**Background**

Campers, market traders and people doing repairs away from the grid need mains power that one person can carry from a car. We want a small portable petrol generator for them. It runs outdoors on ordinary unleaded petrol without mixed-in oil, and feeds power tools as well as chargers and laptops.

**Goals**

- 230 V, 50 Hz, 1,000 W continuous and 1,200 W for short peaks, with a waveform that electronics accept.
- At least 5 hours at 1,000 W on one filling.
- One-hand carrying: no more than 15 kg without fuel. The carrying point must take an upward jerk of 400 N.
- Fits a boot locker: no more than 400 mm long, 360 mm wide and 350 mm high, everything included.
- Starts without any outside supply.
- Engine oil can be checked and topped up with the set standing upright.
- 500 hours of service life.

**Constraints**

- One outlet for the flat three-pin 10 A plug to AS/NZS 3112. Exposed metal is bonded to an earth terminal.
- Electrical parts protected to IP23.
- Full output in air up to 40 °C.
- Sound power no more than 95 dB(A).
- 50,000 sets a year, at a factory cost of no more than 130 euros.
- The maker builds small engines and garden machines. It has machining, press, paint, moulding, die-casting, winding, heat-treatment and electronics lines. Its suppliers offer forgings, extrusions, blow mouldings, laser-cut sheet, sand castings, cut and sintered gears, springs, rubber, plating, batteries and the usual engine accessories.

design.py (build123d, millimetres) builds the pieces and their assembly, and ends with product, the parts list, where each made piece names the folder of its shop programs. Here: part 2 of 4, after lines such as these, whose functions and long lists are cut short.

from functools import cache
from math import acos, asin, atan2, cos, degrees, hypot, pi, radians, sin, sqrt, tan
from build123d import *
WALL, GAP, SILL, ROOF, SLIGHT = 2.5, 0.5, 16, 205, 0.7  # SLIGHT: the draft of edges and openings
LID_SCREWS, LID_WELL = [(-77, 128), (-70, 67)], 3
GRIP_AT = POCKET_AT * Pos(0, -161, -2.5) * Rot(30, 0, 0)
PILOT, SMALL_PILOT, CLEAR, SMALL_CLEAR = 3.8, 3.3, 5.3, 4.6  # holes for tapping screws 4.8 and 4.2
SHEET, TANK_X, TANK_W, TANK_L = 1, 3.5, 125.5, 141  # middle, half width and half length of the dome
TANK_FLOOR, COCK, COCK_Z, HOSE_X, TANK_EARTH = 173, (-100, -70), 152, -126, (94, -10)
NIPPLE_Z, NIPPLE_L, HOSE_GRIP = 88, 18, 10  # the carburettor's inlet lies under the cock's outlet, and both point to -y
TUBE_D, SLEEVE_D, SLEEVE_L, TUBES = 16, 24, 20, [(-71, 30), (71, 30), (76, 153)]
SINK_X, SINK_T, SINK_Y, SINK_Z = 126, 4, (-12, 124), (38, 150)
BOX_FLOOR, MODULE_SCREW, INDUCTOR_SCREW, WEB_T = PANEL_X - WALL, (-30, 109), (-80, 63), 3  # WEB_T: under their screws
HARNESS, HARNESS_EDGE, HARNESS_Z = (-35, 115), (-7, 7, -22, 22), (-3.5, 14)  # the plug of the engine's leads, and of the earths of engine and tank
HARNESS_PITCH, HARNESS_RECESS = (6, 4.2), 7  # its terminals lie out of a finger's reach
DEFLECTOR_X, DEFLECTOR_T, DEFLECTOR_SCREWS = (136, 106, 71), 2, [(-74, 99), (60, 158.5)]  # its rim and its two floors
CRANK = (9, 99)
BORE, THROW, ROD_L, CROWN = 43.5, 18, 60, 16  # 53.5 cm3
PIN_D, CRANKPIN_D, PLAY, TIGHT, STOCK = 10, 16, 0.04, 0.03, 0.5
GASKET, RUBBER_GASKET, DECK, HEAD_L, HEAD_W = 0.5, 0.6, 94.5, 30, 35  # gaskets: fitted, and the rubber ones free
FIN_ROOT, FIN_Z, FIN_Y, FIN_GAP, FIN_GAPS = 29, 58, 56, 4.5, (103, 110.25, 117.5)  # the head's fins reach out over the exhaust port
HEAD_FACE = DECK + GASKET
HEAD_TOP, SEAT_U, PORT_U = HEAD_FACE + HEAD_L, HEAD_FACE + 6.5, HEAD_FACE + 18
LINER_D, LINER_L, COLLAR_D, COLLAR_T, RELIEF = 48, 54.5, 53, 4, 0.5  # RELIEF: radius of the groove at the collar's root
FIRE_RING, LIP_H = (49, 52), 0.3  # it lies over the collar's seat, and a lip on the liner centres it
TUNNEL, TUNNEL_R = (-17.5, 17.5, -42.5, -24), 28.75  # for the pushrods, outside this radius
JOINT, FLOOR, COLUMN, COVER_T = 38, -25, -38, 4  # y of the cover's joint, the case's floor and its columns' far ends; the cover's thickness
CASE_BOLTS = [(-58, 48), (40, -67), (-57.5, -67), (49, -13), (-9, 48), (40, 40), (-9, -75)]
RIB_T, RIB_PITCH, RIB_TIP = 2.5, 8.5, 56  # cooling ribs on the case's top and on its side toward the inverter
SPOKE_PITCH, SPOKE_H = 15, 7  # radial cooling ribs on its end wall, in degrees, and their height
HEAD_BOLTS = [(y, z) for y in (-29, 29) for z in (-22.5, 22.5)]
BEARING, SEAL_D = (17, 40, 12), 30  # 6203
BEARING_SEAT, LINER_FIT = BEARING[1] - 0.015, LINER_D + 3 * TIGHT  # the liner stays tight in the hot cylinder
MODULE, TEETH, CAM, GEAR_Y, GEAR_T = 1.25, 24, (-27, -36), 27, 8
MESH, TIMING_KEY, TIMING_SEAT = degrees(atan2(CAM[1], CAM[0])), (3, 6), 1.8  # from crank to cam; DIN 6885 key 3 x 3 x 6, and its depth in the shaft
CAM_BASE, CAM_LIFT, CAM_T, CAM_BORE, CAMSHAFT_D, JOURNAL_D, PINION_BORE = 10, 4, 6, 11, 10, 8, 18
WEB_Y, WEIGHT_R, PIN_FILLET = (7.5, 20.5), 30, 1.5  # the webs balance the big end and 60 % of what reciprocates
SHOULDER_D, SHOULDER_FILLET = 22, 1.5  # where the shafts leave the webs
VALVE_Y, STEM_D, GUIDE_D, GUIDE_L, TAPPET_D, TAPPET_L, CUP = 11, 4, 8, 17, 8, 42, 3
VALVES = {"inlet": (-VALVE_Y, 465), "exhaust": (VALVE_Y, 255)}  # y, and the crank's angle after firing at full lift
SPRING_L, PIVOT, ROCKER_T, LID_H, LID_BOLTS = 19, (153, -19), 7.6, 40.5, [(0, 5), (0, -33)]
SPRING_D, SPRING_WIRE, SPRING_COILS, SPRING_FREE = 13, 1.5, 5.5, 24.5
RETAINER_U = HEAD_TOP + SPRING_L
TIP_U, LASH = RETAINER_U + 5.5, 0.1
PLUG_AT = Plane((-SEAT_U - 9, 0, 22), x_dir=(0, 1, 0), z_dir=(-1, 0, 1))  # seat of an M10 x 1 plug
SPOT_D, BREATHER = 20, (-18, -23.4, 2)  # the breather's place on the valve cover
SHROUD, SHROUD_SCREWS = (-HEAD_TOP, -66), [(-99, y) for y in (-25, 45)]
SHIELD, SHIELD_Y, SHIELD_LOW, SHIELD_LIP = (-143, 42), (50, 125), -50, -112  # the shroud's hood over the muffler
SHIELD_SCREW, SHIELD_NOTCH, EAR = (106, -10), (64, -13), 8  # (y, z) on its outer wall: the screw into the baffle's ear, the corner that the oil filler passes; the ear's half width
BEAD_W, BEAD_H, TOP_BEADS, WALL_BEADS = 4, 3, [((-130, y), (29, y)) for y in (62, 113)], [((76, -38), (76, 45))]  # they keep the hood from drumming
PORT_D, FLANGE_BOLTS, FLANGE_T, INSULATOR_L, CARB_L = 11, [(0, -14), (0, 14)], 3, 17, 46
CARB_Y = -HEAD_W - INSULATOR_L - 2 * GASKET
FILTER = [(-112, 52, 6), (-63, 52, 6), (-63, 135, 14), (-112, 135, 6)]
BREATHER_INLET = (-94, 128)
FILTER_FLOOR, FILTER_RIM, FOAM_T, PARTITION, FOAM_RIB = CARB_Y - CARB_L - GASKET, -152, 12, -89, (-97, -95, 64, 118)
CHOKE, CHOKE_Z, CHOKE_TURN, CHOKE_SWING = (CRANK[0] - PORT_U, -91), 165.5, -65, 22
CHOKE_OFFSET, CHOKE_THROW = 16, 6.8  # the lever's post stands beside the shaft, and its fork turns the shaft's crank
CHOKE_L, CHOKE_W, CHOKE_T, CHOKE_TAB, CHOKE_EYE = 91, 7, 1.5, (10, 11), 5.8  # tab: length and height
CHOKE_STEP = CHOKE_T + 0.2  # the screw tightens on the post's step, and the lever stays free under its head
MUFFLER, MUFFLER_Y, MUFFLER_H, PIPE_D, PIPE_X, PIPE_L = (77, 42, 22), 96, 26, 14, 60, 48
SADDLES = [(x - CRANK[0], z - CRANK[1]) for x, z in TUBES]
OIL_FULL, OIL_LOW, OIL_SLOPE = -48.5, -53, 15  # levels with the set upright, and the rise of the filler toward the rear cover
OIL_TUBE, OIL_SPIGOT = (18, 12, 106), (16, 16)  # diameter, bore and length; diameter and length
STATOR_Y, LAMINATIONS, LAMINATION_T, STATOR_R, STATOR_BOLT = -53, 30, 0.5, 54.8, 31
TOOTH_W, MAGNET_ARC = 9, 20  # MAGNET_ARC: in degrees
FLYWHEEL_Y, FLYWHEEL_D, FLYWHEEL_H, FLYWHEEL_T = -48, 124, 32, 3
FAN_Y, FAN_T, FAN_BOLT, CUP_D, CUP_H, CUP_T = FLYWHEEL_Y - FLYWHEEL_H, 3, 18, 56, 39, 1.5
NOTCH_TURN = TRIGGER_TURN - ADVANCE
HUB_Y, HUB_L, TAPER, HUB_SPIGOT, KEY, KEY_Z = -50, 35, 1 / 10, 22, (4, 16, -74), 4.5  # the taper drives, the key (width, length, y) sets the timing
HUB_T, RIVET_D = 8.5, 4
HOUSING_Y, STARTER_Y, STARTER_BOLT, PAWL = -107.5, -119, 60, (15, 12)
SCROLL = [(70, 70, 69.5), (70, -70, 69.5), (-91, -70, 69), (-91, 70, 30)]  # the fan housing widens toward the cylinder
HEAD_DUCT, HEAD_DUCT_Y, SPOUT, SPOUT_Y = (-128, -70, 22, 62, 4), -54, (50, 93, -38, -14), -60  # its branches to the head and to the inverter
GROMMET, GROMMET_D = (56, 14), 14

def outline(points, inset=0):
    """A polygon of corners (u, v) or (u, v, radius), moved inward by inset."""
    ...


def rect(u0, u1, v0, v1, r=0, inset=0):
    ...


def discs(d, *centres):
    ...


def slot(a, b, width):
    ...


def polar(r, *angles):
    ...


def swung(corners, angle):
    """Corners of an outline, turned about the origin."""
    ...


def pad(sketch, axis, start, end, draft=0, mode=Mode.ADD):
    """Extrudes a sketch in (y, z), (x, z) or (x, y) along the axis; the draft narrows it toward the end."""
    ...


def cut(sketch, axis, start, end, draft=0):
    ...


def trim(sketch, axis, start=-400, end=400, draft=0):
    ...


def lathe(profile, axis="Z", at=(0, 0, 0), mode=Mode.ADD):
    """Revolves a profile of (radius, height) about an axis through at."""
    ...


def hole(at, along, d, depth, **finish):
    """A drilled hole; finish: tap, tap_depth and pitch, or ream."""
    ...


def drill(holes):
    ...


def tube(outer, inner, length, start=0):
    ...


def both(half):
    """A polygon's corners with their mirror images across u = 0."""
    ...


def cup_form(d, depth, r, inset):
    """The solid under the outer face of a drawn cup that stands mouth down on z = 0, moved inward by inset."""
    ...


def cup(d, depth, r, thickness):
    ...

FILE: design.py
def liner_profile():
    outer, lip = LINER_FIT / 2, FIRE_RING[0] / 2 - 0.1
    return [(BORE / 2, LIP_H), (lip, LIP_H), (lip, 0), (COLLAR_D / 2 - 0.1, 0), (COLLAR_D / 2 - 0.1, -COLLAR_T), (outer, -COLLAR_T), (outer, 1 - LINER_L), (outer - 0.4, -LINER_L), (BORE / 2, -LINER_L)]


def turned(profile):
    with BuildPart() as p:
        lathe(profile)
    return p.part


def make_liner():
    with BuildPart() as p:
        lathe(liner_profile())
        with BuildSketch(Plane.XZ), Locations((LINER_FIT / 2, -COLLAR_T - RELIEF)):
            Circle(RELIEF)
        revolve(axis=Axis.Z, mode=Mode.SUBTRACT)
    return p.part


def fin_gaps():
    """Between the head's fins, along the air, and over the spark plug."""
    with BuildPart() as p:
        pad(rect(-130, -105, -13, 13) + [rect(-u - FIN_GAP, -u, -HEAD_W - 5, FIN_Y + 4) for u in FIN_GAPS], "Z", FIN_Z + 2, FIN_ROOT, 1)
    return p.part


def head_casting():
    """Its joint face lies toward +x."""
    wide, low, shelf = HEAD_W + 1.6, 2 * STOCK - HEAD_FACE, FIN_ROOT - 4
    section = outline([(-wide, -48, 3), (wide, -48, 3), (wide, shelf), (FIN_Y, shelf), (FIN_Y, FIN_Z + 1), (-wide, FIN_Z + 1)])
    section -= [rect(side * 25, side * 40, z - 1.75, z + 1.75) for z in (-32, -40) for side in (-1, 1)]
    with BuildPart() as well:  # for the spark plug
        pad(outline([(-119, 14.5), (-104, 29.5), (-130, 29.5), (-130, 14.2)]), "Y", -15, 15)
        trim(rect(-12, 12, 0, 50), "X", -131, -97, 1.5)
    with BuildPart() as p:
        pad(section, "X", low, -HEAD_TOP, 1)
        for y0, y1 in ((-7.4, 7.4), (14.6, 19.8), (-19.8, -14.6)):
            pad(rect(y0, y1, PIVOT[1] - 6.5, PIVOT[1] + 6.5), "X", -HEAD_TOP, -PIVOT[0] - 6, 1)
        add([well.part, chamber(), fin_gaps()], mode=Mode.SUBTRACT)
    return p.part


def chamber():
    with BuildPart() as p:
        pad(outline([(-93.5, 21), (-105.6, 8.9), (-93.5, 7)]), "Y", -6, 6)
        trim(rect(-5.6, 5.6, 0, 30), "X", -93, -110, 2)
        pad(slot((-VALVE_Y, 0), (VALVE_Y, 0), 21), "X", -93.5, -SEAT_U, 3)
    return p.part


def head_holes():
    """The holes that are drilled in a jig."""
    down, valves = (-1, 0, 0), (-VALVE_Y, VALVE_Y)
    return [*(hole((-HEAD_FACE, y, z), down, 6.6, HEAD_L + 1) for y, z in HEAD_BOLTS),
            *(hole((-HEAD_FACE, y, CAM[1]), down, 4.3, HEAD_L + 1) for y in valves),  # pushrod guides
            *(hole((-HEAD_FACE, y, CAM[1] - 4.3), down, 3.5, HEAD_L + 1) for y in (-6.3, 6.3)),  # oil return and breather
            *(hole((x, y, FIN_Z), (0, 0, -1), 3.3, 11, tap=4, tap_depth=9) for x, y in SHROUD_SCREWS),
            *(hole((-PORT_U, side * HEAD_W, 0), (0, -side, 0), PORT_D, HEAD_W - VALVE_Y) for side in (-1, 1)),
            *(hole((-PORT_U, side * HEAD_W, z), (0, -side, 0), 4.2, 18, tap=5, tap_depth=15) for side in (-1, 1) for _, z in FLANGE_BOLTS),
            *(hole((-HEAD_TOP, y, z), (1, 0, 0), 4.2, 13.5, tap=5, tap_depth=11) for y, z in LID_BOLTS),
            hole((-PIVOT[0], -20, PIVOT[1]), (0, 1, 0), 5.8, 42, ream=6),
            hole(tuple(PLUG_AT.origin), tuple(-PLUG_AT.z_dir), 9, 16, tap=10, pitch=1, tap_depth=15)]


EXHAUST_FACE = (-128, -93, -80, 24, 10)


def make_head():
    with BuildPart() as p:
        add(head_casting())
        trim(rect(-HEAD_W, FIN_Y + 1, -60, FIN_Z), "X", -HEAD_FACE, -200)
        cut(rect(*EXHAUST_FACE), "Y", HEAD_W, HEAD_W + 3)
        add(Solid.make_cylinder(SPOT_D / 2, 10, PLUG_AT), mode=Mode.SUBTRACT)
        for y in (-VALVE_Y, VALVE_Y):
            cut(discs(18, (y, 0)), "X", -SEAT_U, -SEAT_U - 4)
            drill([hole((-SEAT_U, y, 0), (-1, 0, 0), 13, 14.5), hole((-SEAT_U, y, 0), (-1, 0, 0), GUIDE_D - 0.2, 26, ream=GUIDE_D)])
        drill(head_holes())
    return p.part


def make_head_gasket():  # of annealed strip, and so narrow that the head screws seat it with 90 MPa at 5.4 kN each
    return tube(FIRE_RING[1], FIRE_RING[0], GASKET)


TUNNEL_EDGE = both([*polar(26.4, -85, -75, -65, -55, -43), (34, -18.1, 3), (34, -27.5, 3), (21, -27.5, 2), (21, -46, 3)])
TUNNEL_WINDOW = both([*polar(TUNNEL_R, -85, -75, -65, -57), (TUNNEL[1], TUNNEL[3]), (TUNNEL[1], TUNNEL[2], 2)])


def make_tunnel_gasket():
    """Keeps the oil in the pushrod tunnel; it hangs on the lower head screws."""
    with BuildPart() as p:
        pad(outline(TUNNEL_EDGE) - outline(TUNNEL_WINDOW) - discs(6.2, *HEAD_BOLTS[::2]), "Z", 0, RUBBER_GASKET)
    return p.part


def valve_cover_form(inset):
    with BuildPart() as p:
        pad(rect(-23.6, 23.6, -45.5, 13.6, 8, inset), "X", 5 * inset, inset - LID_H, 1)
        fillet(p.faces().sort_by(Axis.X)[0].edges(), 4 - inset)
    return p.part


def valve_cover_casting():
    with BuildPart() as p:
        add(valve_cover_form(0))
        add(valve_cover_form(WALL), mode=Mode.SUBTRACT)
        for (y, z), wall in zip(LID_BOLTS, (12.5, -44.5)):
            pad(discs(9.2, (y, z)) + rect(-2, 2, z, wall), "X", 1 - LID_H, 0, 0.6)  # pillars carry the screws down to the gasket
    return p.part


def valve_cover_holes():
    return [hole(BREATHER, (0, 1, 0), 7.8, 4.5, ream=8), *(hole((-LID_H, y, z), (1, 0, 0), 5.5, LID_H + 1) for y, z in LID_BOLTS)]  # breather, screws


def make_valve_cover():
    with BuildPart() as p:
        add(valve_cover_casting())
        drill(valve_cover_holes())
    return p.part


GASKET_EDGE, GASKET_WINDOW = (-23.8, 23.8, -46, 14, 8), both([(4.4, -0.5, 2), (4.4, 10.5), (20.5, 10.5, 4), (20.5, -42.5, 4), (4.4, -42.5), (4.4, -27.5, 2)])


def make_cover_gasket():
    with BuildPart() as p:
        pad(rect(*GASKET_EDGE) - outline(GASKET_WINDOW) - discs(5.3, *LID_BOLTS), "Z", 0, RUBBER_GASKET)
    return p.part


SHIELD_TAB = MUFFLER_Y - SHEET / 2, CASE_BOLTS[3][0] + 8, CASE_BOLTS[3][1] - 8, CASE_BOLTS[3][1] + 8  # under the muffler's stay: its face, its end, bottom and top


def bend(*window):
    """Sheet that is bent round a window."""
    return rect(*window, 2 * SHEET) - rect(*window, 2 * SHEET, SHEET)


def beads(lines, axis, inside, inward):
    """Ribs pressed into sheet whose inner face lies at inside."""
    for a, b in lines:
        for face, mode in ((inside, Mode.ADD), (inside - inward * SHEET, Mode.SUBTRACT)):
            pad(slot(a, b, BEAD_W + 2 * BEAD_H), axis, face, face + inward * BEAD_H, 45, mode)


def make_shroud():
    """Keeps the fan's air between the fins, and leads it on round the muffler, whose heat it shields from tank, frame and covers."""
    (x0, x1), (y0, y1), (face, end, low, high), top, r = SHIELD, SHIELD_Y, SHIELD_TAB, FIN_Z + SHEET, 2 * SHEET
    with BuildPart() as p:
        pad(rect(*SHROUD, COLUMN + SHEET + GAP, y0), "Z", FIN_Z, top)
        pad(bend(x0, x1, -100, top) & rect(x0, x1, SHIELD_LOW, top), "Y", y0, y1)
        cut(rect(y0, y1, SHIELD_LOW, low) + rect(face - r, y1, low, high + 9), "X", x1, x1 - SHEET)
        pad(bend(x0, 0, 0, y1 + r) & rect(x0, SHIELD_LIP, y1, y1 + r), "Z", SHIELD_LOW, FIN_Z - 4)
        pad(bend(x1 - SHEET, 100, 0, face) & rect(x1 - SHEET, end, face - r, face), "Z", low, high)
        cut(discs(4.5, *SHROUD_SCREWS), "Z", FIN_Z, top)
        cut(discs(6, CASE_BOLTS[3]), "Y", face, face - SHEET)
        cut(discs(5, SHIELD_SCREW) + rect(y0, SHIELD_NOTCH[0], SHIELD_LOW, SHIELD_NOTCH[1]), "X", x0, x0 + SHEET)
        beads(TOP_BEADS, "Z", FIN_Z, -1)
        beads(WALL_BEADS, "X", x0 + SHEET, 1)
    return p.part


def web_outline():
    """A crank web: narrow round the crankpin, and a counterweight opposite."""
    with BuildSketch() as s:
        with BuildLine():
            weight, eye = CenterArc((0, 0), WEIGHT_R, -85, 170), CenterArc((-THROW, 0), 11.5, 95, 170)
            FilletPolyline(weight @ 1, (-1, 12.5), eye @ 0, radius=5)
            FilletPolyline(eye @ 1, (-1, -12.5), weight @ 0, radius=5)
        make_face()
    return s.sketch


def crank_ends():
    """The two shafts in lengths of (diameter, y) to (diameter, y), each from its web outward; what takes a seal, a ring or a gear has a lead-in."""
    seat, gear, hub_end, end = BEARING[0] + 0.01, PINION_BORE + TIGHT, HUB_Y - HUB_L + 1, JOINT + BEARING[2]
    return ([(SHOULDER_D, -WEB_Y[1], SHOULDER_D, FLOOR), (seat, FLOOR, seat, HUB_Y), (seat, HUB_Y, seat - TAPER * (HUB_L - 1), hub_end),
             (7.8, hub_end, 7.8, hub_end - 3), (10, hub_end - 3, 10, hub_end - 16)],  # M10 for the flywheel
            [(SHOULDER_D, WEB_Y[1], SHOULDER_D, GEAR_Y), (gear, GEAR_Y, gear, JOINT - 1.5), (gear, JOINT - 1.5, seat, JOINT - 0.5), (seat, JOINT - 0.5, seat, end - 1), (seat, end - 1, seat - 0.6, end)])


def key_outline(width, length, y=0):
    return slot((0, y - (length - width) / 2), (0, y + (length - width) / 2), width)


def keyed(bore, turn, stock=0):
    """A bore with the way for a timing key, at that angle."""
    return discs(bore - 2 * stock) + Rot(0, 0, turn) * rect(0, bore / 2 + 1.4, -TIMING_KEY[0] / 2, TIMING_KEY[0] / 2)


GEAR_KEY_Y = GEAR_Y + 4.5

def make_crankshaft():
    r, y = (CRANKPIN_D - PLAY) / 2, WEB_Y[0]
    with BuildPart() as p:
        lathe([(0, -y - 1), (10.5, -y - 1), (10.5, -y), (r, -y, PIN_FILLET), (r, y, PIN_FILLET), (10.5, y), (10.5, y + 1), (0, y + 1)], "Y", (-THROW, 0, 0))
        for side, shaft in zip((-1, 1), crank_ends()):
            pad(web_outline(), "Y", side * WEB_Y[0], side * WEB_Y[1])
            for d0, y0, d1, y1 in shaft:
                lathe([(0, y0), (d0 / 2, y0), (d1 / 2, y1), (0, y1)], "Y")
            fillet(p.edges().filter_by(GeomType.CIRCLE).sort_by_distance((SHOULDER_D / 2, side * WEB_Y[1], 0))[0], SHOULDER_FILLET)
        cut(key_outline(*KEY), "Z", KEY_Z, 10)  # DIN 6885 key 4 x 4
        cut(key_outline(*TIMING_KEY, GEAR_KEY_Y), "Z", PINION_BORE / 2 - TIMING_SEAT, 10)
    return p.part

def gear_outline(teeth):
    """Involute teeth at 20 degrees with 0.1 of backlash; a tooth lies on +x."""
    pitch = MODULE * teeth / 2
    base, root, tip = pitch * cos(radians(20)), pitch - 1.25 * MODULE, pitch + MODULE
    involute = lambda r: tan(acos(min(base / r, 1))) - acos(min(base / r, 1))
    half = lambda r: degrees((pi * MODULE / 2 - 0.05) / (2 * pitch) + involute(pitch) - involute(r))
    radii = [root, max(base, root + 0.3), pitch, tip]
    edges = []
    for turn in (360 * k / teeth for k in range(teeth)):
        up, down = ([Vector(*polar(r, turn + side * half(r))[0]) for r in radii] for side in (-1, 1))
        after = Vector(*polar(root, turn + 360 / teeth - half(root))[0])
        edges += [Edge.make_line(*up[:2]), Edge.make_three_point_arc(*up[1:]), Edge.make_line(up[-1], down[-1]),
                  Edge.make_three_point_arc(*down[1:]), Edge.make_line(*down[:2]), Edge.make_line(down[0], after)]
    return Sketch([Face(Wire(edges))])


GEAR_L = JOINT - GEAR_Y - 0.2  # leaves the crank its end float


def timing_mark(r, turn):
    """The two gears' marks face each other at top dead centre."""
    (x, z), = polar(r, turn)
    return [hole((x, GEAR_T, z), (0, -1, 0), 1.2, 0.3)]


CRANK_MARK, CAM_MARK = timing_mark(14, MESH), timing_mark(26, MESH + 180)


def crank_gear_blank(stock):
    with BuildPart() as p:
        pad(Rot(0, 0, MESH) * gear_outline(TEETH), "Y", 0, GEAR_T)
        pad(discs(24), "Y", GEAR_T, GEAR_L)
        cut(keyed(PINION_BORE, 90, stock), "Y", 0, GEAR_L)
    return p.part


def make_crank_gear():
    with BuildPart() as p:
        add(crank_gear_blank(0))
        drill(CRANK_MARK)
    return p.part


def cam_gear_blank(stock):
    with BuildPart() as p:
        pad(Rot(0, 0, MESH - 90 / TEETH) * gear_outline(2 * TEETH) - discs(11, *polar(17, *range(0, 360, 60))) - keyed(CAMSHAFT_D, 0, stock), "Y", 0, GEAR_T)
    return p.part


def make_cam_gear():
    with BuildPart() as p:
        add(cam_gear_blank(0))
        drill(CAM_MARK)
    return p.part


def camshaft_profile():
    """The cams are pressed against its collar and the gear against a step, each over a lead-in."""
    journal, cams, gear = (JOURNAL_D - PLAY) / 2, (CAM_BORE + TIGHT) / 2, (CAMSHAFT_D + TIGHT) / 2
    low, high, collar = FLOOR + 0.15, JOINT - 0.15, VALVE_Y - CAM_T / 2
    return [(0, low - 9.5), (journal - 0.3, low - 9.5), (journal, low - 8.7), (journal, low), (cams - 0.3, low), (cams, low + 0.8), (cams, -collar), (6.3, -collar), (6.3, collar),
            (cams, collar), (cams, GEAR_Y - 0.5), (cams - 0.15, GEAR_Y), (gear, GEAR_Y), (gear, high - 0.8), (gear - 0.2, high), (journal, high), (journal, high + 8.7),
            (journal - 0.3, high + 9.5), (0, high + 9.5)]


CAM_KEYS = [(bore / 2 - TIMING_SEAT, y) for bore, y in ((CAM_BORE, -VALVE_Y - 0.5), (CAM_BORE, VALVE_Y + 0.5), (CAMSHAFT_D, GEAR_KEY_Y))]  # floor and middle of each keyway


def make_camshaft():  # without a decompressor
    with BuildPart() as p:
        lathe(camshaft_profile())
        for floor, z in CAM_KEYS:
            cut(key_outline(*TIMING_KEY, z), "X", -floor, -7)
    return p.part


def cam_outline():
    """Three arcs, for a flat tappet: it lifts over 124 degrees, and its nose points to -x."""
    nose, half = 4, 62
    reach = CAM_BASE + CAM_LIFT - nose
    flank = (CAM_BASE**2 - nose**2 + reach**2 - 2 * CAM_BASE * reach * cos(radians(half))) / (2 * (CAM_BASE - nose - reach * cos(radians(half))))
    centre, start = Vector(*polar(flank - CAM_BASE, -half)[0]), Vector(*polar(CAM_BASE, 180 - half)[0])
    end = centre + (Vector(-reach, 0) - centre).normalized() * flank
    with BuildSketch() as s:
        with BuildLine():
            ThreePointArc((start.X, -start.Y), (CAM_BASE, 0), start)
            mirror(RadiusArc(start, end, -flank), Plane.XZ)
            ThreePointArc(end, (-reach - nose, 0), (end.X, -end.Y))
        make_face()
    return s.sketch


def make_cam(stock=0):
    """Turned over, it is the exhaust cam."""
    with BuildPart() as p:
        pad(cam_outline() - keyed(CAM_BORE, VALVES["inlet"][1] / 2, stock), "Y", -CAM_T / 2, CAM_T / 2)
    return p.part


ROD_T, ROD_BOLTS, CAP_T = 14.6, (-11.5, 11.5), 11
REGISTER, REGISTER_H, REGISTER_PLAY = 15, 1.5, 0.02  # two lips on the rod locate the cap


def big_end(side, stock):
    """Half of the big end, on that side of its joint."""
    return (discs(24) + rect(-CAP_T, CAP_T, -15.5, 15.5, 1.5) - discs(CRANKPIN_D - 2 * stock)) & rect(-side * stock, side * 30, -30, 30)


def fillet_room():
    """Bevels of the big end's bore, for the crankpin's fillets."""
    r, y = CRANKPIN_D / 2 + PIN_FILLET - 0.2, ROD_T / 2
    lathe([(0, -y - 1), (r + 1, -y - 1), (r - 2, 2 - y), (r - 2, y - 2), (r + 1, y + 1), (0, y + 1)], "Y", mode=Mode.SUBTRACT)


def rod_casting():
    shank = outline([(-9, -8), (-9, 8), (-20, 6.5), (-ROD_L + 6, 5.2), (-ROD_L + 6, -5.2), (-20, -6.5)])
    lips = [outline([(-6, side * (REGISTER - 0.5)), (REGISTER_H, side * (REGISTER - 0.5)), (REGISTER_H, side * (REGISTER + 2)), (-2, side * (REGISTER + 2))][::side]) for side in (-1, 1)]
    with BuildPart() as p:
        for side in (-1, 1):
            pad(big_end(-1, STOCK) + lips + discs(17, (-ROD_L, 0)), "Y", 0, side * ROD_T / 2, 1.5)
            pad(shank, "Y", 0, side * 4.5, 2)
            cut(slot((-18, 0), (12 - ROD_L, 0), 4.5), "Y", side * 4.5, side * 1.5, 5)
        for side in (-1, 1):
            cut(discs(PIN_D - 0.3, (-ROD_L, 0)), "Y", side * ROD_T / 2, 0, 1)
        fillet_room()
    return p.part


def cap_casting():
    with BuildPart() as p:
        for side in (-1, 1):
            pad(big_end(1, STOCK) + rect(0, CAP_T + 0.4, -15, 15) - discs(CRANKPIN_D - 2 * STOCK), "Y", 0, side * ROD_T / 2, 1.5)
        fillet_room()
    return p.part


def rod_holes():
    (x, z), = polar(16.5, 150)
    return [*(hole((0, 0, z), (-1, 0, 0), 3.3, 14, tap=4, tap_depth=12.5) for z in ROD_BOLTS),
            hole((x, 0, z), (-x, 0, -z), 2, 10), hole((-ROD_L - 8.5, 0, 0), (1, 0, 0), 2, 5)]  # splashed oil reaches both pins


def make_rod():
    with BuildPart() as p:
        add(rod_casting())
        cut(discs(CRANKPIN_D) + discs(PIN_D, (-ROD_L, 0)) + rect(0, 5, -REGISTER, REGISTER), "Y", -10, 10)
        drill(rod_holes())
    return p.part


def make_rod_cap():
    with BuildPart() as p:
        add(cap_casting())
        cut(discs(CRANKPIN_D) + rect(-5, 0, -20, 20) + rect(CAP_T, 20, -20, 20), "Y", -10, 10)
        cut(rect(0, REGISTER_H + 0.3, -20, 20) - rect(-1, 5, -REGISTER, REGISTER, 0, REGISTER_PLAY / 2), "Y", -10, 10)
        cut(discs(4.3, *[(0, z) for z in ROD_BOLTS]), "X", 0, CAP_T)
    return p.part


DIPPER = [(-4.5, 16, 2), (4.5, 16, 2), (4.5, -17), (2.5, -40, 1.5), (-2.5, -40, 1.5), (-4.5, -17)]


def make_dipper():
    with BuildPart() as p:
        pad(outline(DIPPER) - discs(4.3, *[(0, z) for z in ROD_BOLTS]), "Z", 0, SHEET)
    return p.part


RING_GROOVES, GROOVE_D, SKIRT, PIN_L = [(12.8, 1), (10.2, 1), (6.7, 2)], 39.4, 10, 34  # grooves: height above the pin, width
SKIRT_D, BELT_D = BORE - 0.15, BORE - 0.4  # the liner closes by 0.05 as it is pressed in, and the hot skirt grows more than it; the ring belt runs hotter
DRAINS = [hole((x, y, RING_GROOVES[2][0] + 1), (-x, -y, 0), 1.5, 3) for x, y in polar(GROOVE_D / 2, 30, 150, 210, 330)]


def piston_room():
    with BuildPart() as p:
        pad(discs(36) - [rect(-8.5, 8.5, side * 8.5, side * 30) for side in (-1, 1)], "Z", -SKIRT - STOCK, CROWN - 4.5, 1)
    return p.part


def piston_casting():
    with BuildPart() as p:
        pad(discs(BORE + 2), "Z", -SKIRT - STOCK, CROWN + STOCK, 1)
        add(piston_room(), mode=Mode.SUBTRACT)
    return p.part


def make_piston():
    """Its origin is the middle of the pin."""
    with BuildPart() as p:
        add(piston_casting())
        trim(discs(SKIRT_D), "Z", -SKIRT, CROWN)
        cut(discs(BORE + 1) - discs(BELT_D), "Z", RING_GROOVES[2][0], CROWN)
        for z, width in RING_GROOVES:
            cut(discs(BORE + 1) - discs(GROOVE_D), "Z", z, z + width)
        drill(DRAINS)
        cut(discs(PIN_D), "Y", -30, 30)
        for side in (-1, 1):
            cut(discs(PIN_D + 1), "Y", side * (PIN_L / 2 + 0.1), side * (PIN_L / 2 + 1.1))  # circlips
    return p.part


def tappet_profile(stock=0):
    stem = (TAPPET_D - PLAY) / 2 + stock
    return [(0, -stock), (7.6, -stock), (8, 0.4), (8, 2.4), (stem + 1, 3), (stem, 4), (stem, TAPPET_L), (2.2, TAPPET_L), (2.1, TAPPET_L - CUP), (0, TAPPET_L - CUP)]


def make_tappet():
    return turned(tappet_profile())


PUSHROD_U = -CAM[0] + CAM_BASE + TAPPET_L - CUP


def pushrod_profile():
    length = PIVOT[0] - 3 - PUSHROD_U
    return [(0, 0), (1, 0), (2, 0.8), (2, length - 0.8), (1, length), (0, length)]


def make_pushrod():
    return turned(pushrod_profile())


def rocker_outline():
    return outline([(1, 23.5, 1), (-5, 23.5, 1), (-5, 14), (-7, 0, 12), (-2, -21, 1), (3, -21, 1), (3, -10), (6.5, 0, 6), (1, 10)])


def rocker_holes():
    return [hole((0, -ROCKER_T / 2, 0), (0, 1, 0), 5.8, ROCKER_T + 2, ream=6.1), hole((-5, 0, -PIVOT[1]), (1, 0, 0), 3.3, 9, tap=4, tap_depth=8)]


def make_rocker():
    with BuildPart() as p:
        pad(rocker_outline(), "Y", -ROCKER_T / 2, ROCKER_T / 2)
        drill(rocker_holes())
    return p.part


def valve_profile(stock=0):
    """Its origin is the mouth of its seat."""
    stem, tip = (STEM_D - PLAY) / 2 + stock, TIP_U - SEAT_U
    return [(0, -1.5), (8, -1.5), (8, -0.3 + stock), (6.5, 1.2 + stock), (3.2, 2.6 + stock), (stem, 5.5), (stem, tip), (0, tip)]


CLIP_GROOVE = RETAINER_U + 2 - SEAT_U


def make_valve():
    with BuildPart() as p:
        lathe(valve_profile())
        cut(discs(5) - discs(3.2), "Z", CLIP_GROOVE, CLIP_GROOVE + 0.65)  # DIN 6799 3.2
    return p.part


def seat_profile():
    return [(7.7, 0), (9.04, 0), (9.04, 3.4), (8.85, 4), (6.5, 4), (6.5, 1.2)]  # 0.08 tight, so that it holds in the hot head


def make_valve_seat():
    return turned(seat_profile())


GUIDE_GRIP = 8


def guide_profile():
    """It is pressed in up to its shoulder, which centres the spring."""
    bore, outer = STEM_D / 2, (GUIDE_D + TIGHT) / 2
    return [(bore, 0), (outer - 0.3, 0), (outer, 0.8), (outer, GUIDE_GRIP), (4.7, GUIDE_GRIP), (4.7, GUIDE_L), (bore, GUIDE_L)]


def make_valve_guide():  # without a stem seal
    return turned(guide_profile())


def make_valve_spring():
    return tube(SPRING_D, SPRING_D - 2 * SPRING_WIRE, SPRING_L)


def make_retainer():
    return turned([(2.1, -2), (4.7, -2), (4.7, 0), (6.5, 0), (6.5, 2), (2.1, 2)])


# ---------------------------------------------------------------- inlet and exhaust
FLANGE = both([(3.5, 20, 3), (11, 4, 6), (11, -4, 6), (3.5, -20, 3)])


def flange(thickness, bore=PORT_D):
    with BuildPart() as p:
        pad(outline(FLANGE) - discs(bore) - discs(5.3, *FLANGE_BOLTS), "Z", 0, thickness)
    return p.part


def make_inlet_gasket():
    return flange(RUBBER_GASKET)


def make_exhaust_gasket():
    return flange(GASKET)


def make_exhaust_flange():
    return flange(FLANGE_T, PIPE_D + 0.2)


def make_insulator():
    with BuildPart() as p:
        pad(outline(FLANGE, -0.6), "Z", 0, INSULATOR_L, 1)
        cut(discs(PORT_D + 0.4) + discs(5.8, *FLANGE_BOLTS), "Z", 0, INSULATOR_L, SLIGHT)
    return p.part


def filter_room():
    with BuildPart() as p:
        pad(outline(FILTER, 2), "Y", FILTER_RIM, FILTER_FLOOR - WALL, 0.6)
    return p.part


def make_filter_body():
    port = CRANK[0] - PORT_U, CRANK[1]
    with BuildPart() as p:
        pad(outline(FILTER), "Y", FILTER_RIM, FILTER_FLOOR, 0.6)
        add(filter_room(), mode=Mode.SUBTRACT)
        pad(discs(11.5, *LID_SCREWS), "Y", FILTER_FLOOR - 1, FILTER_RIM, 0.6)
        pad(rect(PARTITION, PARTITION + 2.2, FILTER[0][1] + 1, FILTER[2][1] - 1), "Y", FILTER_FLOOR - 1, FILTER_RIM, 0.6)  # shuts the clean side off
        ledges = [rect(FILTER[0][0] + 1, -102, z, z + 2) for z in (61, 73, 123)]
        pad(rect(*FOAM_RIB) + ledges, "Y", FILTER_FLOOR - 1, FILTER_RIM + FOAM_T - 1, 0.6)  # pinch the foam against the lid
        cut(discs(7, *LID_SCREWS), "Y", FILTER_FLOOR, FILTER_RIM + 15, 0.6)
        cut(discs(SMALL_PILOT + 0.15, *LID_SCREWS), "Y", FILTER_RIM, FILTER_RIM + 15, 0.6)
        pad(discs(6.2, BREATHER_INLET), "Y", FILTER_FLOOR, FILTER_FLOOR + 7, 1)  # for the breather hose
        cut(discs(3.2, BREATHER_INLET), "Y", FILTER_FLOOR - WALL, FILTER_FLOOR + 7, SLIGHT)
        cut(Pos(*port) * (discs(PORT_D) + discs(5.3, *FLANGE_BOLTS)), "Y", FILTER_FLOOR, FILTER_FLOOR - WALL)
    return p.part


def foam_outline():
    """A little larger than its pocket all round."""
    (x0, z0, _), (_, z1, _) = FILTER[0], FILTER[2]
    return [(x0 + 1.2, z0 + 1.2, 4), (PARTITION + 1.2, z0 + 1.2), (PARTITION + 1.2, z1 - 1.2), (x0 + 1.2, z1 - 1.2, 4)]


def make_filter_foam():
    with BuildPart() as p:
        pad(outline(foam_outline()), "Z", 0, FOAM_T)
    return p.part


FORK_TURN = 180 + CHOKE_SWING / 2 - CHOKE_TURN
FORK_SLOT, CHOKE_PIN = [polar(r, FORK_TURN)[0] for r in (20.5, 24)], 3


def lever_outline(tab):
    """A long arm with the root of its tab, and a short one for the slot."""
    half, root = CHOKE_W / 2, CHOKE_L - CHOKE_TAB[0]
    fork = swung([(5, -5.5), (29, -4.5, 3), (29, 4.5, 3), (5, 5.5, 1.5)], FORK_TURN)
    return [(14, -half, 5), (CHOKE_L, -half, 1), (CHOKE_L, tab), (root, tab), (root, half), (14, half, 5), (3, 6.5, 4), (-5.5, 6.5, 4), *fork]


def make_choke_lever():
    """The tab stands along the lever, so that a finger pushes on its flat."""
    root, r = CHOKE_W / 2 + 0.1, 2 * CHOKE_T
    tab = (-20, root + r, 0, 20, r)
    with BuildPart() as p:
        pad(outline(lever_outline(root)) - discs(CHOKE_EYE) - slot(*FORK_SLOT, CHOKE_PIN + 0.2), "Z", 0, CHOKE_T)
        pad((rect(*tab) - rect(*tab, CHOKE_T)) & rect(root, 10, 0, CHOKE_TAB[1]), "X", CHOKE_L - CHOKE_TAB[0], CHOKE_L)
    return p.part


@cache
def muffler_form(inset):
    with BuildPart() as p:
        pad(rect(-MUFFLER[0], MUFFLER[0], -MUFFLER[1], MUFFLER[1], MUFFLER[2], inset), "Z", -1, MUFFLER_H - inset, 3)
        pad(rect(-110, 110, -80, 80), "Z", -10, SHEET - inset)
        fillet(p.faces().sort_by(Axis.Z)[-1].edges(), 7 - inset)
        fillet(p.faces().filter_by(Plane.XY).sort_by(Axis.Z)[1].inner_wires()[0].edges(), 3 + inset)
    return p.part


MUFFLER_RIM = (-MUFFLER[0] - 8, MUFFLER[0] + 8, -MUFFLER[1] - 8, MUFFLER[1] + 8, MUFFLER[2] + 8)
STAY = CASE_BOLTS[3][0] + PORT_U - PIPE_X, CASE_BOLTS[3][1]
BAFFLE = [(MUFFLER_RIM[0], MUFFLER_RIM[2], MUFFLER_RIM[4]), (MUFFLER_RIM[1], MUFFLER_RIM[2], MUFFLER_RIM[4]), (MUFFLER_RIM[1], STAY[1] - 5.5), (STAY[0] + 8, STAY[1] - 5.5, 4), (STAY[0] + 8, STAY[1] + 8, 4),
          (MUFFLER_RIM[1], STAY[1] + 14), (MUFFLER_RIM[1], MUFFLER_RIM[3], MUFFLER_RIM[4]), (MUFFLER_RIM[0], MUFFLER_RIM[3], MUFFLER_RIM[4])]
EAR_X, EAR_L, EAR_Z = SHIELD[0] + SHEET + PORT_U - PIPE_X, SHIELD_SCREW[0] - MUFFLER_Y + EAR, (SHIELD_SCREW[1] - EAR, SHIELD_SCREW[1] + EAR)  # it holds the shroud's outer wall
CLINCH_HOLE = 5.4  # for a self-clinching nut M4
BAFFLE_HOLES = [(x, z) for x in (-15, 0, 15) for z in (-27, -9, 9, 27)]


def make_muffler_shell():
    with BuildPart() as p:
        add(muffler_form(0))
        add(muffler_form(SHEET), mode=Mode.SUBTRACT)
        trim(rect(*MUFFLER_RIM), "Z")
        cut(discs(PIPE_D + 0.2, (-PIPE_X, 0)), "Z", 5, 50)
    return p.part


def make_baffle():
    with BuildPart() as p:
        pad(outline(BAFFLE) - discs(5, *BAFFLE_HOLES) - discs(5.5, STAY), "Z", -SHEET / 2, SHEET / 2)
        pad(bend(EAR_X, 0, -50, SHEET / 2) & rect(EAR_X, MUFFLER_RIM[0], -EAR_L, SHEET), "Y", *EAR_Z)
        cut(discs(CLINCH_HOLE, (SHIELD_SCREW[1], EAR - EAR_L)), "X", EAR_X, EAR_X + SHEET)
    return p.part


def make_exhaust_pipe():
    return tube(PIPE_D, PORT_D, PIPE_L)


def make_muffler_spacer():
    return tube(10, 6, SHIELD_TAB[0] - SHEET - JOINT - COVER_T)


# ---------------------------------------------------------------- alternator and starter
def lamination_outline():
    """Eighteen teeth with pole shoes."""
    half = TOOTH_W / 2
    tooth = [(36.9, -half), (51.5, -half), (52.3, -7.5), *polar(STATOR_R, -8, -4, 0, 4, 8), (52.3, 7.5), (51.5, half), (36.9, half)]
    return [corner for turn in range(10, 360, 20) for corner in swung(tooth, turn)]


def make_lamination():
    with BuildPart() as p:
        pad(outline(lamination_outline()) - discs(50) - discs(5.2, *polar(STATOR_BOLT, 90, 210, 330)), "Z", 0, LAMINATION_T)
    return p.part


FAN_TURNS, VENT_TURNS = (25, 155, 270), (90, 210, 330)  # unevenly spaced screws: the flywheel fits its hub one way only
FAN_BOLTS, RIVETS = polar(FAN_BOLT, *FAN_TURNS), polar(FAN_BOLT, *VENT_TURNS)
FLYWHEEL_HOLES = [(d, polar(r, *(turn - NOTCH_TURN for turn in turns))) for d, r, turns in ((5.5, FAN_BOLT, FAN_TURNS), (RIVET_D + 0.1, FAN_BOLT, VENT_TURNS), (20, 36, VENT_TURNS))]


def flywheel_form(inset):
    return cup_form(FLYWHEEL_D, FLYWHEEL_H, 9, inset)


def make_flywheel():
    with BuildPart() as p:
        add(cup(FLYWHEEL_D, FLYWHEEL_H, 9, FLYWHEEL_T))
        cut(discs(HUB_SPIGOT + 0.1) + [discs(d, *centres) for d, centres in FLYWHEEL_HOLES], "Z", 20, 40)
        cut(rect(-4, 4, -1, 4), "X", 50, 70)  # the trigger senses this notch
    return p.part

HUB_FLANGE, HUB_BORE = HUB_Y - FAN_Y - FLYWHEEL_T, (BEARING[0], BEARING[0] - TAPER * HUB_L)


def hub_holes():
    return [*(hole((x, y, HUB_FLANGE), (0, 0, -1), 4.2, 12, tap=5, tap_depth=10.5) for x, y in FAN_BOLTS), *(hole((x, y, HUB_FLANGE), (0, 0, -1), RIVET_D + 0.1, HUB_T + 1) for x, y in RIVETS)]


def hub_blank():
    with BuildPart() as p:
        lathe([(0, 0), (13, 0), (13, HUB_FLANGE - HUB_T), (24, HUB_FLANGE - HUB_T), (24, HUB_FLANGE), (HUB_SPIGOT / 2, HUB_FLANGE), (HUB_SPIGOT / 2, HUB_L), (0, HUB_L)])
        cut(discs(13) + rect(-KEY[0] / 2, KEY[0] / 2, 0, KEY_Z + KEY[0] + 0.3), "Z", 0, HUB_L)
    return p.part


def make_hub():
    with BuildPart() as p:
        add(hub_blank())
        lathe([(0, 0), (HUB_BORE[0] / 2, 0), (HUB_BORE[1] / 2, HUB_L), (0, HUB_L)], mode=Mode.SUBTRACT)
        drill(hub_holes())
    return p.part

def make_fan():
    vents = [slot(*polar(34, turn - 10, turn + 10), 9) for turn in VENT_TURNS]  # draw air through the stator
    with BuildPart() as p:
        pad(discs(FLYWHEEL_D - 1) - discs(HUB_SPIGOT + 0.3) - discs(5.6, *FAN_BOLTS) - discs(8, *RIVETS) - vents, "Z", 0, FAN_T, 1)
        with PolarLocations(0, 18):
            pad(slot((40, -2), (58.5, 10), 2.4), "Z", FAN_T, 23, SLIGHT)
    return p.part


def starter_cup_form(inset):
    return cup_form(CUP_D, CUP_H, 4.5, inset)


PAWL_WINDOW = (-8, 8, 3, 11)


def make_starter_cup():
    with BuildPart() as p:
        add(cup(CUP_D, CUP_H, 4.5, CUP_T))
        cut(discs(HUB_SPIGOT + 0.3) + discs(5.5, *FAN_BOLTS), "Z", 30, 50)
        cut(rect(*PAWL_WINDOW), "X", -40, 40)
    return p.part


@cache
def housing_form(inset):
    with BuildPart() as p:
        pad(outline(SCROLL, inset), "Y", COLUMN + inset, HOUSING_Y + inset, 1)
        cut(rect(-120, -67.5 + inset, -90, 90), "Y", HOUSING_Y - 1, FILTER_FLOOR + WALL + inset, 1)  # room for the air filter
        pad(rect(*HEAD_DUCT, inset), "Y", COLUMN + inset, HEAD_DUCT_Y + inset, 1)
        pad(rect(*SPOUT, 0, inset), "Y", COLUMN + inset, SPOUT_Y + inset, 1)
        cut(discs(12.4 + 2 * inset, CASE_BOLTS[0]), "Y", HOUSING_Y - 1, COLUMN - 4 + 3 * inset, 0.6)  # a well for its upper screw
    return p.part


def spout_mouth():
    with BuildPart() as p:
        pad(rect(SPOUT[1] - 12, SPOUT[1] + 8, *SPOUT[2:], 0, WALL), "Y", COLUMN + WALL, SPOUT_Y + WALL, 1)
    return p.part


def make_fan_housing():
    posts, eye = polar(STARTER_BOLT, 30, 150, 270), SADDLES[2]
    with BuildPart() as p:
        add(housing_form(0))
        for x, z in CASE_BOLTS[1:3]:
            pad(slot((0, 0), (x, z), 13), "Y", COLUMN, COLUMN - 4, 1)
        pad(discs(SLEEVE_D + 6, eye) + slot((0, 0), eye, 4), "Y", COLUMN, COLUMN - SLEEVE_L, 1)
        add([housing_form(WALL), spout_mouth()], mode=Mode.SUBTRACT)
        pad(discs(10, *posts), "Y", HOUSING_Y + 1, STARTER_Y, 1)
        cut(discs(SLEEVE_D - 0.6, eye), "Y", COLUMN, COLUMN - SLEEVE_L, SLIGHT)
        cut(discs(5.6, *CASE_BOLTS[:3]), "Y", COLUMN, COLUMN - 4, 1)
        cut(discs(PILOT + 0.2, *posts), "Y", STARTER_Y, HOUSING_Y + 3, SLIGHT)
        cut(discs(90), "Y", HOUSING_Y, HOUSING_Y + 3)
    return p.part


BACK_PLATE = [SCROLL[0], (SCROLL[0][0], SPOUT[3], 2), (SPOUT[1], SPOUT[3], 2), (SPOUT[1], SPOUT[2], 2), (62, SPOUT[2], 4), (45, -73, 5), (-62, -73, 5), (SCROLL[2][0], -25, 30),
              (SCROLL[2][0], HEAD_DUCT[2], 2), (HEAD_DUCT[0], HEAD_DUCT[2], 4), (HEAD_DUCT[0], HEAD_DUCT[3], 4), (-84, HEAD_DUCT[3], 4), (-76, SCROLL[0][1], 4)]
RIB_WINDOWS = [(-49, -15, 48, RIB_TIP), *((48, RIB_TIP, *ends) for ends in ((-35, -24), (-4, 4), (24, 34)))]  # clear of the trigger and the grommet
AIR_WINDOWS = [[(-87, -12, 3), (-65, -50, 2), (-65, FIN_Z - 1, 2), (-87, FIN_Z - 1, 2)], [(-123, FIN_ROOT, 2), (-102, FIN_ROOT, 2), (-102, FIN_Z - 1, 2), (-123, FIN_Z - 1, 2)],
               *([(x0, z0, 2), (x1, z0, 2), (x1, z1, 2), (x0, z1, 2)] for x0, x1, z0, z1 in RIB_WINDOWS)]
JET_D, JET_RINGS = 4, [(40, -105, 210), (58, 135, 315)]  # they blow on the end wall, between its ribs: radius, from and to in degrees
JETS = [at for r, *ends in JET_RINGS for at in polar(r, *(turn + SPOKE_PITCH / 2 for turn in range(*ends, SPOKE_PITCH)))]
BOSS_WINDOW = [corner for turn in (90, 210, 330)
               for corner in (*swung([(24, -5.1), (36.2, -5.1, 5), (36.2, 5.1, 5), (24, 5.1)], turn), *polar(24.5, *range(turn + 24, turn + 97, 12)))]
BACK_HOLES = [(5.5, CASE_BOLTS[:4]), (16.6, [CAM]), (GROMMET_D, [GROMMET]), (JET_D, JETS)]


def make_back_plate():
    """Shares the fan's air between the fins of cylinder and head and the ribs of the crankcase."""
    with BuildPart() as p:
        pad(outline(BACK_PLATE) - [outline(window) for window in (*AIR_WINDOWS, BOSS_WINDOW)] - [discs(d, *centres) for d, centres in BACK_HOLES], "Z", 0, SHEET)
    return p.part


def grip_room():
    with BuildPart() as p:
        pad(rect(-26, 26, -4.5, 4.5, 3), "Z", 26, 17, 5)
        pad(slot((-3, 0), (3, 0), 7), "Z", 18, 3, 2)  # for the knot
    return p.part


def make_grip():
    """Its origin is where it rests on the rope guide."""
    with BuildPart() as p:
        pad(rect(-28.5, 28.5, -7, 7, 5), "Z", 26, 14.5, 5)
        pad(slot((-3, 0), (3, 0), 11.8), "Z", 15, 0, 2)
        pad(discs(9.1), "Z", 0, -5, 1)  # seats in the rope guide
        add(grip_room(), mode=Mode.SUBTRACT)
        cut(discs(4), "Z", -5, 3, 1)
    return p.part


# ---------------------------------------------------------------- bought parts
def hexagon(across_flats):
    return outline(polar(across_flats / sqrt(3), *range(0, 360, 60)))


@cache
def pan_screw(d, length, tapping=False):
    head, high = (1.9 * d, 0.83 * d) if tapping else {3: (5.6, 2.4), 4: (8, 3.1), 5: (9.5, 3.7), 6: (12, 4.6)}[d]
    point = [(0.1 * d, -length), (d / 2, 0.8 * d - length)] if tapping else [(0.4 * d, -length), (d / 2, 0.1 * d - length)]
    with BuildPart() as p:
        lathe([(0, -length), *point, (d / 2, 0), (head / 2, 0), (head / 2, 0.55 * high), (0.33 * head, high), (0, high)])
        cut(rect(-d / 2, d / 2, -d / 10, d / 10) + rect(-d / 10, d / 10, -d / 2, d / 2), "Z", high, 0.45 * high)
    return p.part


@cache
def cap_screw(d, length):
    head, key = {4: (7, 3), 5: (8.5, 4), 6: (10, 5)}[d]
    with BuildPart() as p:
        lathe([(0, -length), (0.4 * d, -length), (d / 2, 0.1 * d - length), (d / 2, 0), (head / 2, 0), (head / 2, d), (0, d)])
        cut(hexagon(key), "Z", d, 0.45 * d)
    return p.part


@cache
def hex_bolt(d, length):
    across_flats, high = {4: (7, 2.8), 5: (8, 3.5)}[d]
    with BuildPart() as p:
        lathe([(0, -length), (0.4 * d, -length), (d / 2, 0.1 * d - length), (d / 2, 0), (0, 0)])
        pad(hexagon(across_flats), "Z", 0, high)
    return p.part


def make_rivet():
    r, grip = RIVET_D / 2, FLYWHEEL_T + HUB_T
    head = [(r, 0), (1.75 * r, 0), (1.4 * r, 0.65 * r), (0.75 * r, 1.07 * r), (0, 1.2 * r)]
    return turned([*((u, -grip - v) for u, v in head[::-1]), *head])


def nut(d, across_flats, height):
    with BuildPart() as p:
        pad(hexagon(across_flats) - discs(d), "Z", 0, height)
    return p.part


def lock_nut():
    with BuildPart() as p:
        add(nut(10, 16, 8.4))
        lathe([(5, 8.4), (7.5, 8.4), (6.4, 11.4), (5, 11.4)])
    return p.part


def clinch_nut():
    return turned([(2, -0.9), (CLINCH_HOLE / 2, -0.9), (CLINCH_HOLE / 2, 0), (3.95, 0), (3.95, 2), (2, 2)])


def pin(d, length):
    return turned([(0, 0), (d / 2, 0), (d / 2, length), (0, length)])


def open_ring(outer, inner, height, gap):
    with BuildPart() as p:
        pad(discs(outer) - discs(inner) - rect(-gap / 2, gap / 2, 0, outer), "Z", 0, height)
    return p.part


def make_adjuster():
    with BuildPart() as p:
        lathe([(0, -12), (1.55, -12), (2, -11.5), (2, 0), (0, 0)])
        cut(hexagon(2), "Z", 0, -2.5)
    return p.part


def make_key(width, length):
    with BuildPart() as p:
        pad(key_outline(width, length), "Z", 0, width)
    return p.part


def make_spark_plug():
    with BuildPart() as p:
        lathe([(0, -15), (1, -15), (1, -12.7), (5, -12.7), (5, 0), (7.5, 0), (7.5, 12), (5.3, 13), (5.3, 30), (2, 31), (2, 38), (0, 38)])
        pad(hexagon(16), "Z", 5, 11)
    return p.part


def make_plug_cap():
    with BuildPart() as seal:  # keeps the cooling air in the plug's well
        pad(rect(-15, 15, 20, FIN_Z - 1, 3), "X", -HEAD_TOP - GAP, -HEAD_TOP - GAP - 1.5)
    with BuildPart() as p:
        add(PLUG_AT.location.inverse() * seal.part)
        pad(discs(16), "Z", 17, 44)
        lathe([(0, 8), (4.7, 8), (4.7, 30), (2, 31), (2, 38), (0, 38)], mode=Mode.SUBTRACT)
        cut(discs(20), "Z", 0, 17)
    return p.part


def make_breather():
    """A spigot for the valve cover, the chamber with gauze and reed, and a nipple."""
    return turned([(2, -2.5), (4.015, -2.5), (4.015, 0), (8, 0), (8, 16), (3, 16), (3, 24), (2, 24)])


def make_grommet():
    r = GROMMET_D / 2
    return turned([(5, -2), (r - 0.5, -2), (r + 0.7, 0), (r, 0), (r, SHEET), (r + 1.5, SHEET), (r + 1.5, SHEET + 2), (5, SHEET + 2)])


def make_oil_cap():
    with BuildPart() as p:
        lathe([(0, 10), (7, 10), (7, 0), (11, 0), (11, -3), (0, -3)])
        pad(rect(-9, 9, -2, 2, 1), "Z", -3, -11)
    return p.part


def make_vent_screw():
    """Its origin is the mouth of the fuel cap's vent, which its hooded head shuts."""
    with BuildPart() as p:
        lathe([(0, -12), (2, -12), (2.5, -11.5), (2.5, 0), (5.5, 0), (5.5, -2), (7, -2), (7, 3.5), (6, 4.5), (0, 4.5)])
        cut(rect(1.7, 3, -0.6, 0.6), "Z", -12, 0)  # air passes here once it is unscrewed
    return p.part


def make_dipstick():
    """Screwed home, it is wet up to between its two grooves."""
    full, low = (OIL_TUBE[2] + (OIL_FULL - level) / sin(radians(OIL_SLOPE)) for level in (OIL_FULL, OIL_LOW))
    with BuildPart() as p:
        add(make_oil_cap())
        lathe([(0, 10), (3.5, 10), (2, full - 5), (2, low + 7), (0, low + 7)])
        for mark in (full, low):
            cut(discs(5) - discs(3.4), "Z", mark - 0.4, mark + 0.4)
    return p.part


def make_oil_sensor():
    with BuildPart() as p:
        lathe([(0, 24), (5, 24), (5, 10), (7, 10), (7, 0), (0, 0)])
        pad(hexagon(19), "Z", 0, -6)
    return p.part


def make_coil():
    """Its origin is under its lug."""
    with BuildPart() as p:
        pad(discs(22, (-18, 2)), "Y", -22, 22)
        pad(rect(-12, 6, -6, 6) - discs(5.5), "Z", 0, 3)
    return p.part


def make_trigger():
    with BuildPart() as p:
        pad(rect(-6, 13, -6, 6) - discs(5.5), "Z", 0, 4)
        pad(rect(6.5, 13, -5, 5), "Z", 4, 9)
    return p.part


def potted(edge, height):
    """A potted unit that stands on the control box's floor, over a boss."""
    boss = BOX_FLOOR - SINK_X
    with BuildPart() as p:
        pad(edge, "Z", 0, height)
        lathe([(0, 0), (5, 0), (5, boss), (SMALL_CLEAR / 2, boss), (SMALL_CLEAR / 2, boss + WEB_T), (5, boss + WEB_T), (5, height), (0, height)], mode=Mode.SUBTRACT)
    return p.part


def make_ignition_module():
    return potted(rect(-16, 16, -17, 17, 2), 18.5)


def make_inductor():
    return potted(discs(54), 28)


def make_harness_plug():
    """Both halves; its origin is on the air deflector's outer face."""
    y0, y1, z0, z1 = HARNESS_EDGE
    with BuildPart() as p:
        pad(rect(*HARNESS_EDGE), "Z", *HARNESS_Z)
        pad(rect(y0 - 1.5, y1 + 1.5, z0 - 1.5, z1 + 1.5), "Z", 0, 2)
        pad(rect(-3, 3, z0 - 0.6, z1 + 0.6), "Z", -DEFLECTOR_T, HARNESS_Z[0])  # clips
        with GridLocations(*HARNESS_PITCH, 2, 10):
            cut(discs(3.6), "Z", HARNESS_Z[1], HARNESS_Z[1] - HARNESS_RECESS)
    return p.part


def make_winding():
    stack = LAMINATIONS * LAMINATION_T
    with BuildPart() as p:
        with PolarLocations(0, 18, 10):
            pad(outline([(38, -6.4), (51, -8.6), (51, 8.6), (38, 6.4)]), "Z", -3, stack + 3)
            cut(rect(-TOOTH_W / 2, TOOTH_W / 2, 0, stack), "X", 38, 51)
        pad(discs(80) - discs(76), "Z", -4, -2.5)
    return p.part


def make_magnet():
    inside = FLYWHEEL_D - 2 * FLYWHEEL_T
    with BuildPart() as p:
        pad((discs(inside - 0.1) - discs(inside - 7)) & outline([(0, 0), *polar(80, -MAGNET_ARC / 2, MAGNET_ARC / 2)]), "Z", 0, LAMINATIONS * LAMINATION_T)
    return p.part


def make_starter():
    """In the engine's coordinates."""
    with BuildPart() as p:
        pad(discs(100), "Y", STARTER_Y, -146)
        for lug in polar(STARTER_BOLT, 30, 150, 270):
            pad(slot((0, 0), lug, 14) - discs(CLEAR, lug), "Y", STARTER_Y, STARTER_Y - 3)
        add(Pos(-CRANK[0], 0, -CRANK[1]) * GRIP_AT * turned([(2.3, -32), (8.5, -32), (8.5, 0), (4.7, 0), (4.7, -6), (2.3, -6)]))
        cut(discs(94), "Y", STARTER_Y, -143.5)
        cut(discs(9, *polar(34, *range(170, 440, 30))), "Y", -140, -146)
        pad(discs(12), "Y", -143.5, -118)
    return p.part


def make_reel():
    with BuildPart() as p:
        lathe([(6.1, -143.3), (44, -143.3), (44, -140), (34, -140), (34, -131), (44, -131), (44, -128), (24, -128), (24, -119.5), (9, -119.5), (9, -118), (6.1, -118)], "Y")
        pad(discs(4, PAWL), "Y", -120, -111.5)
    return p.part


def make_pawl():
    with BuildPart() as p:
        pad(slot(PAWL, (20, -2), 6) - discs(4.1, PAWL), "Y", -118.5, -111.5)
    return p.part


def make_carburettor():
    """Its origin is the middle of its outlet."""
    middle, tower, post, top = -CARB_L / 2, (0, CHOKE[1] - CARB_Y), (CHOKE_OFFSET, CHOKE[1] - CARB_Y), CHOKE_Z - CRANK[1]
    (x, y), z = (HOSE_X - CHOKE[0], COCK[1] - CARB_Y), NIPPLE_Z - CRANK[1]
    with BuildPart() as p:
        pad(outline(FLANGE), "Y", 0, -CARB_L)
        pad(discs(36, (0, middle)), "Z", -19, -48)  # float bowl
        pad(discs(24, (0, -15)), "Z", 19, 34)  # throttle motor
        pad(discs(10, tower), "Z", 19, 58)
        pad(slot(tower, post, 8), "Z", 50, 56)
        pad(discs(9, post), "Z", 50, top)
        pad(discs(CHOKE_EYE - 0.1, post), "Z", top, top + CHOKE_STEP)
        pad(slot((-6, y), (x, y), 9), "Z", -22, z + 5)
        pad(discs(5, (x, z)), "Y", y, y - NIPPLE_L)
        cut(discs(PORT_D) + discs(5.5, *FLANGE_BOLTS), "Y", 0, -CARB_L)
        cut(discs(6.1, tower), "Z", 20, 58)
        cut(discs(4, post), "Z", top + 2, top - 8.4)
        cut(discs(3, (x, z)), "Y", y + 1.5, y - NIPPLE_L)
        cut(discs(3, (x, y)), "Z", z, -21)
    return p.part


def make_choke_shaft():
    with BuildPart() as p:
        pad(discs(6), "Z", 20 + CRANK[1] - CHOKE_Z, -1)
        pad(slot((0, 0), (CHOKE_THROW, 0), 7), "Z", -2.5, -GAP)
        pad(discs(CHOKE_PIN, (CHOKE_THROW, 0)), "Z", -GAP, CHOKE_T + 1)
    return p.part
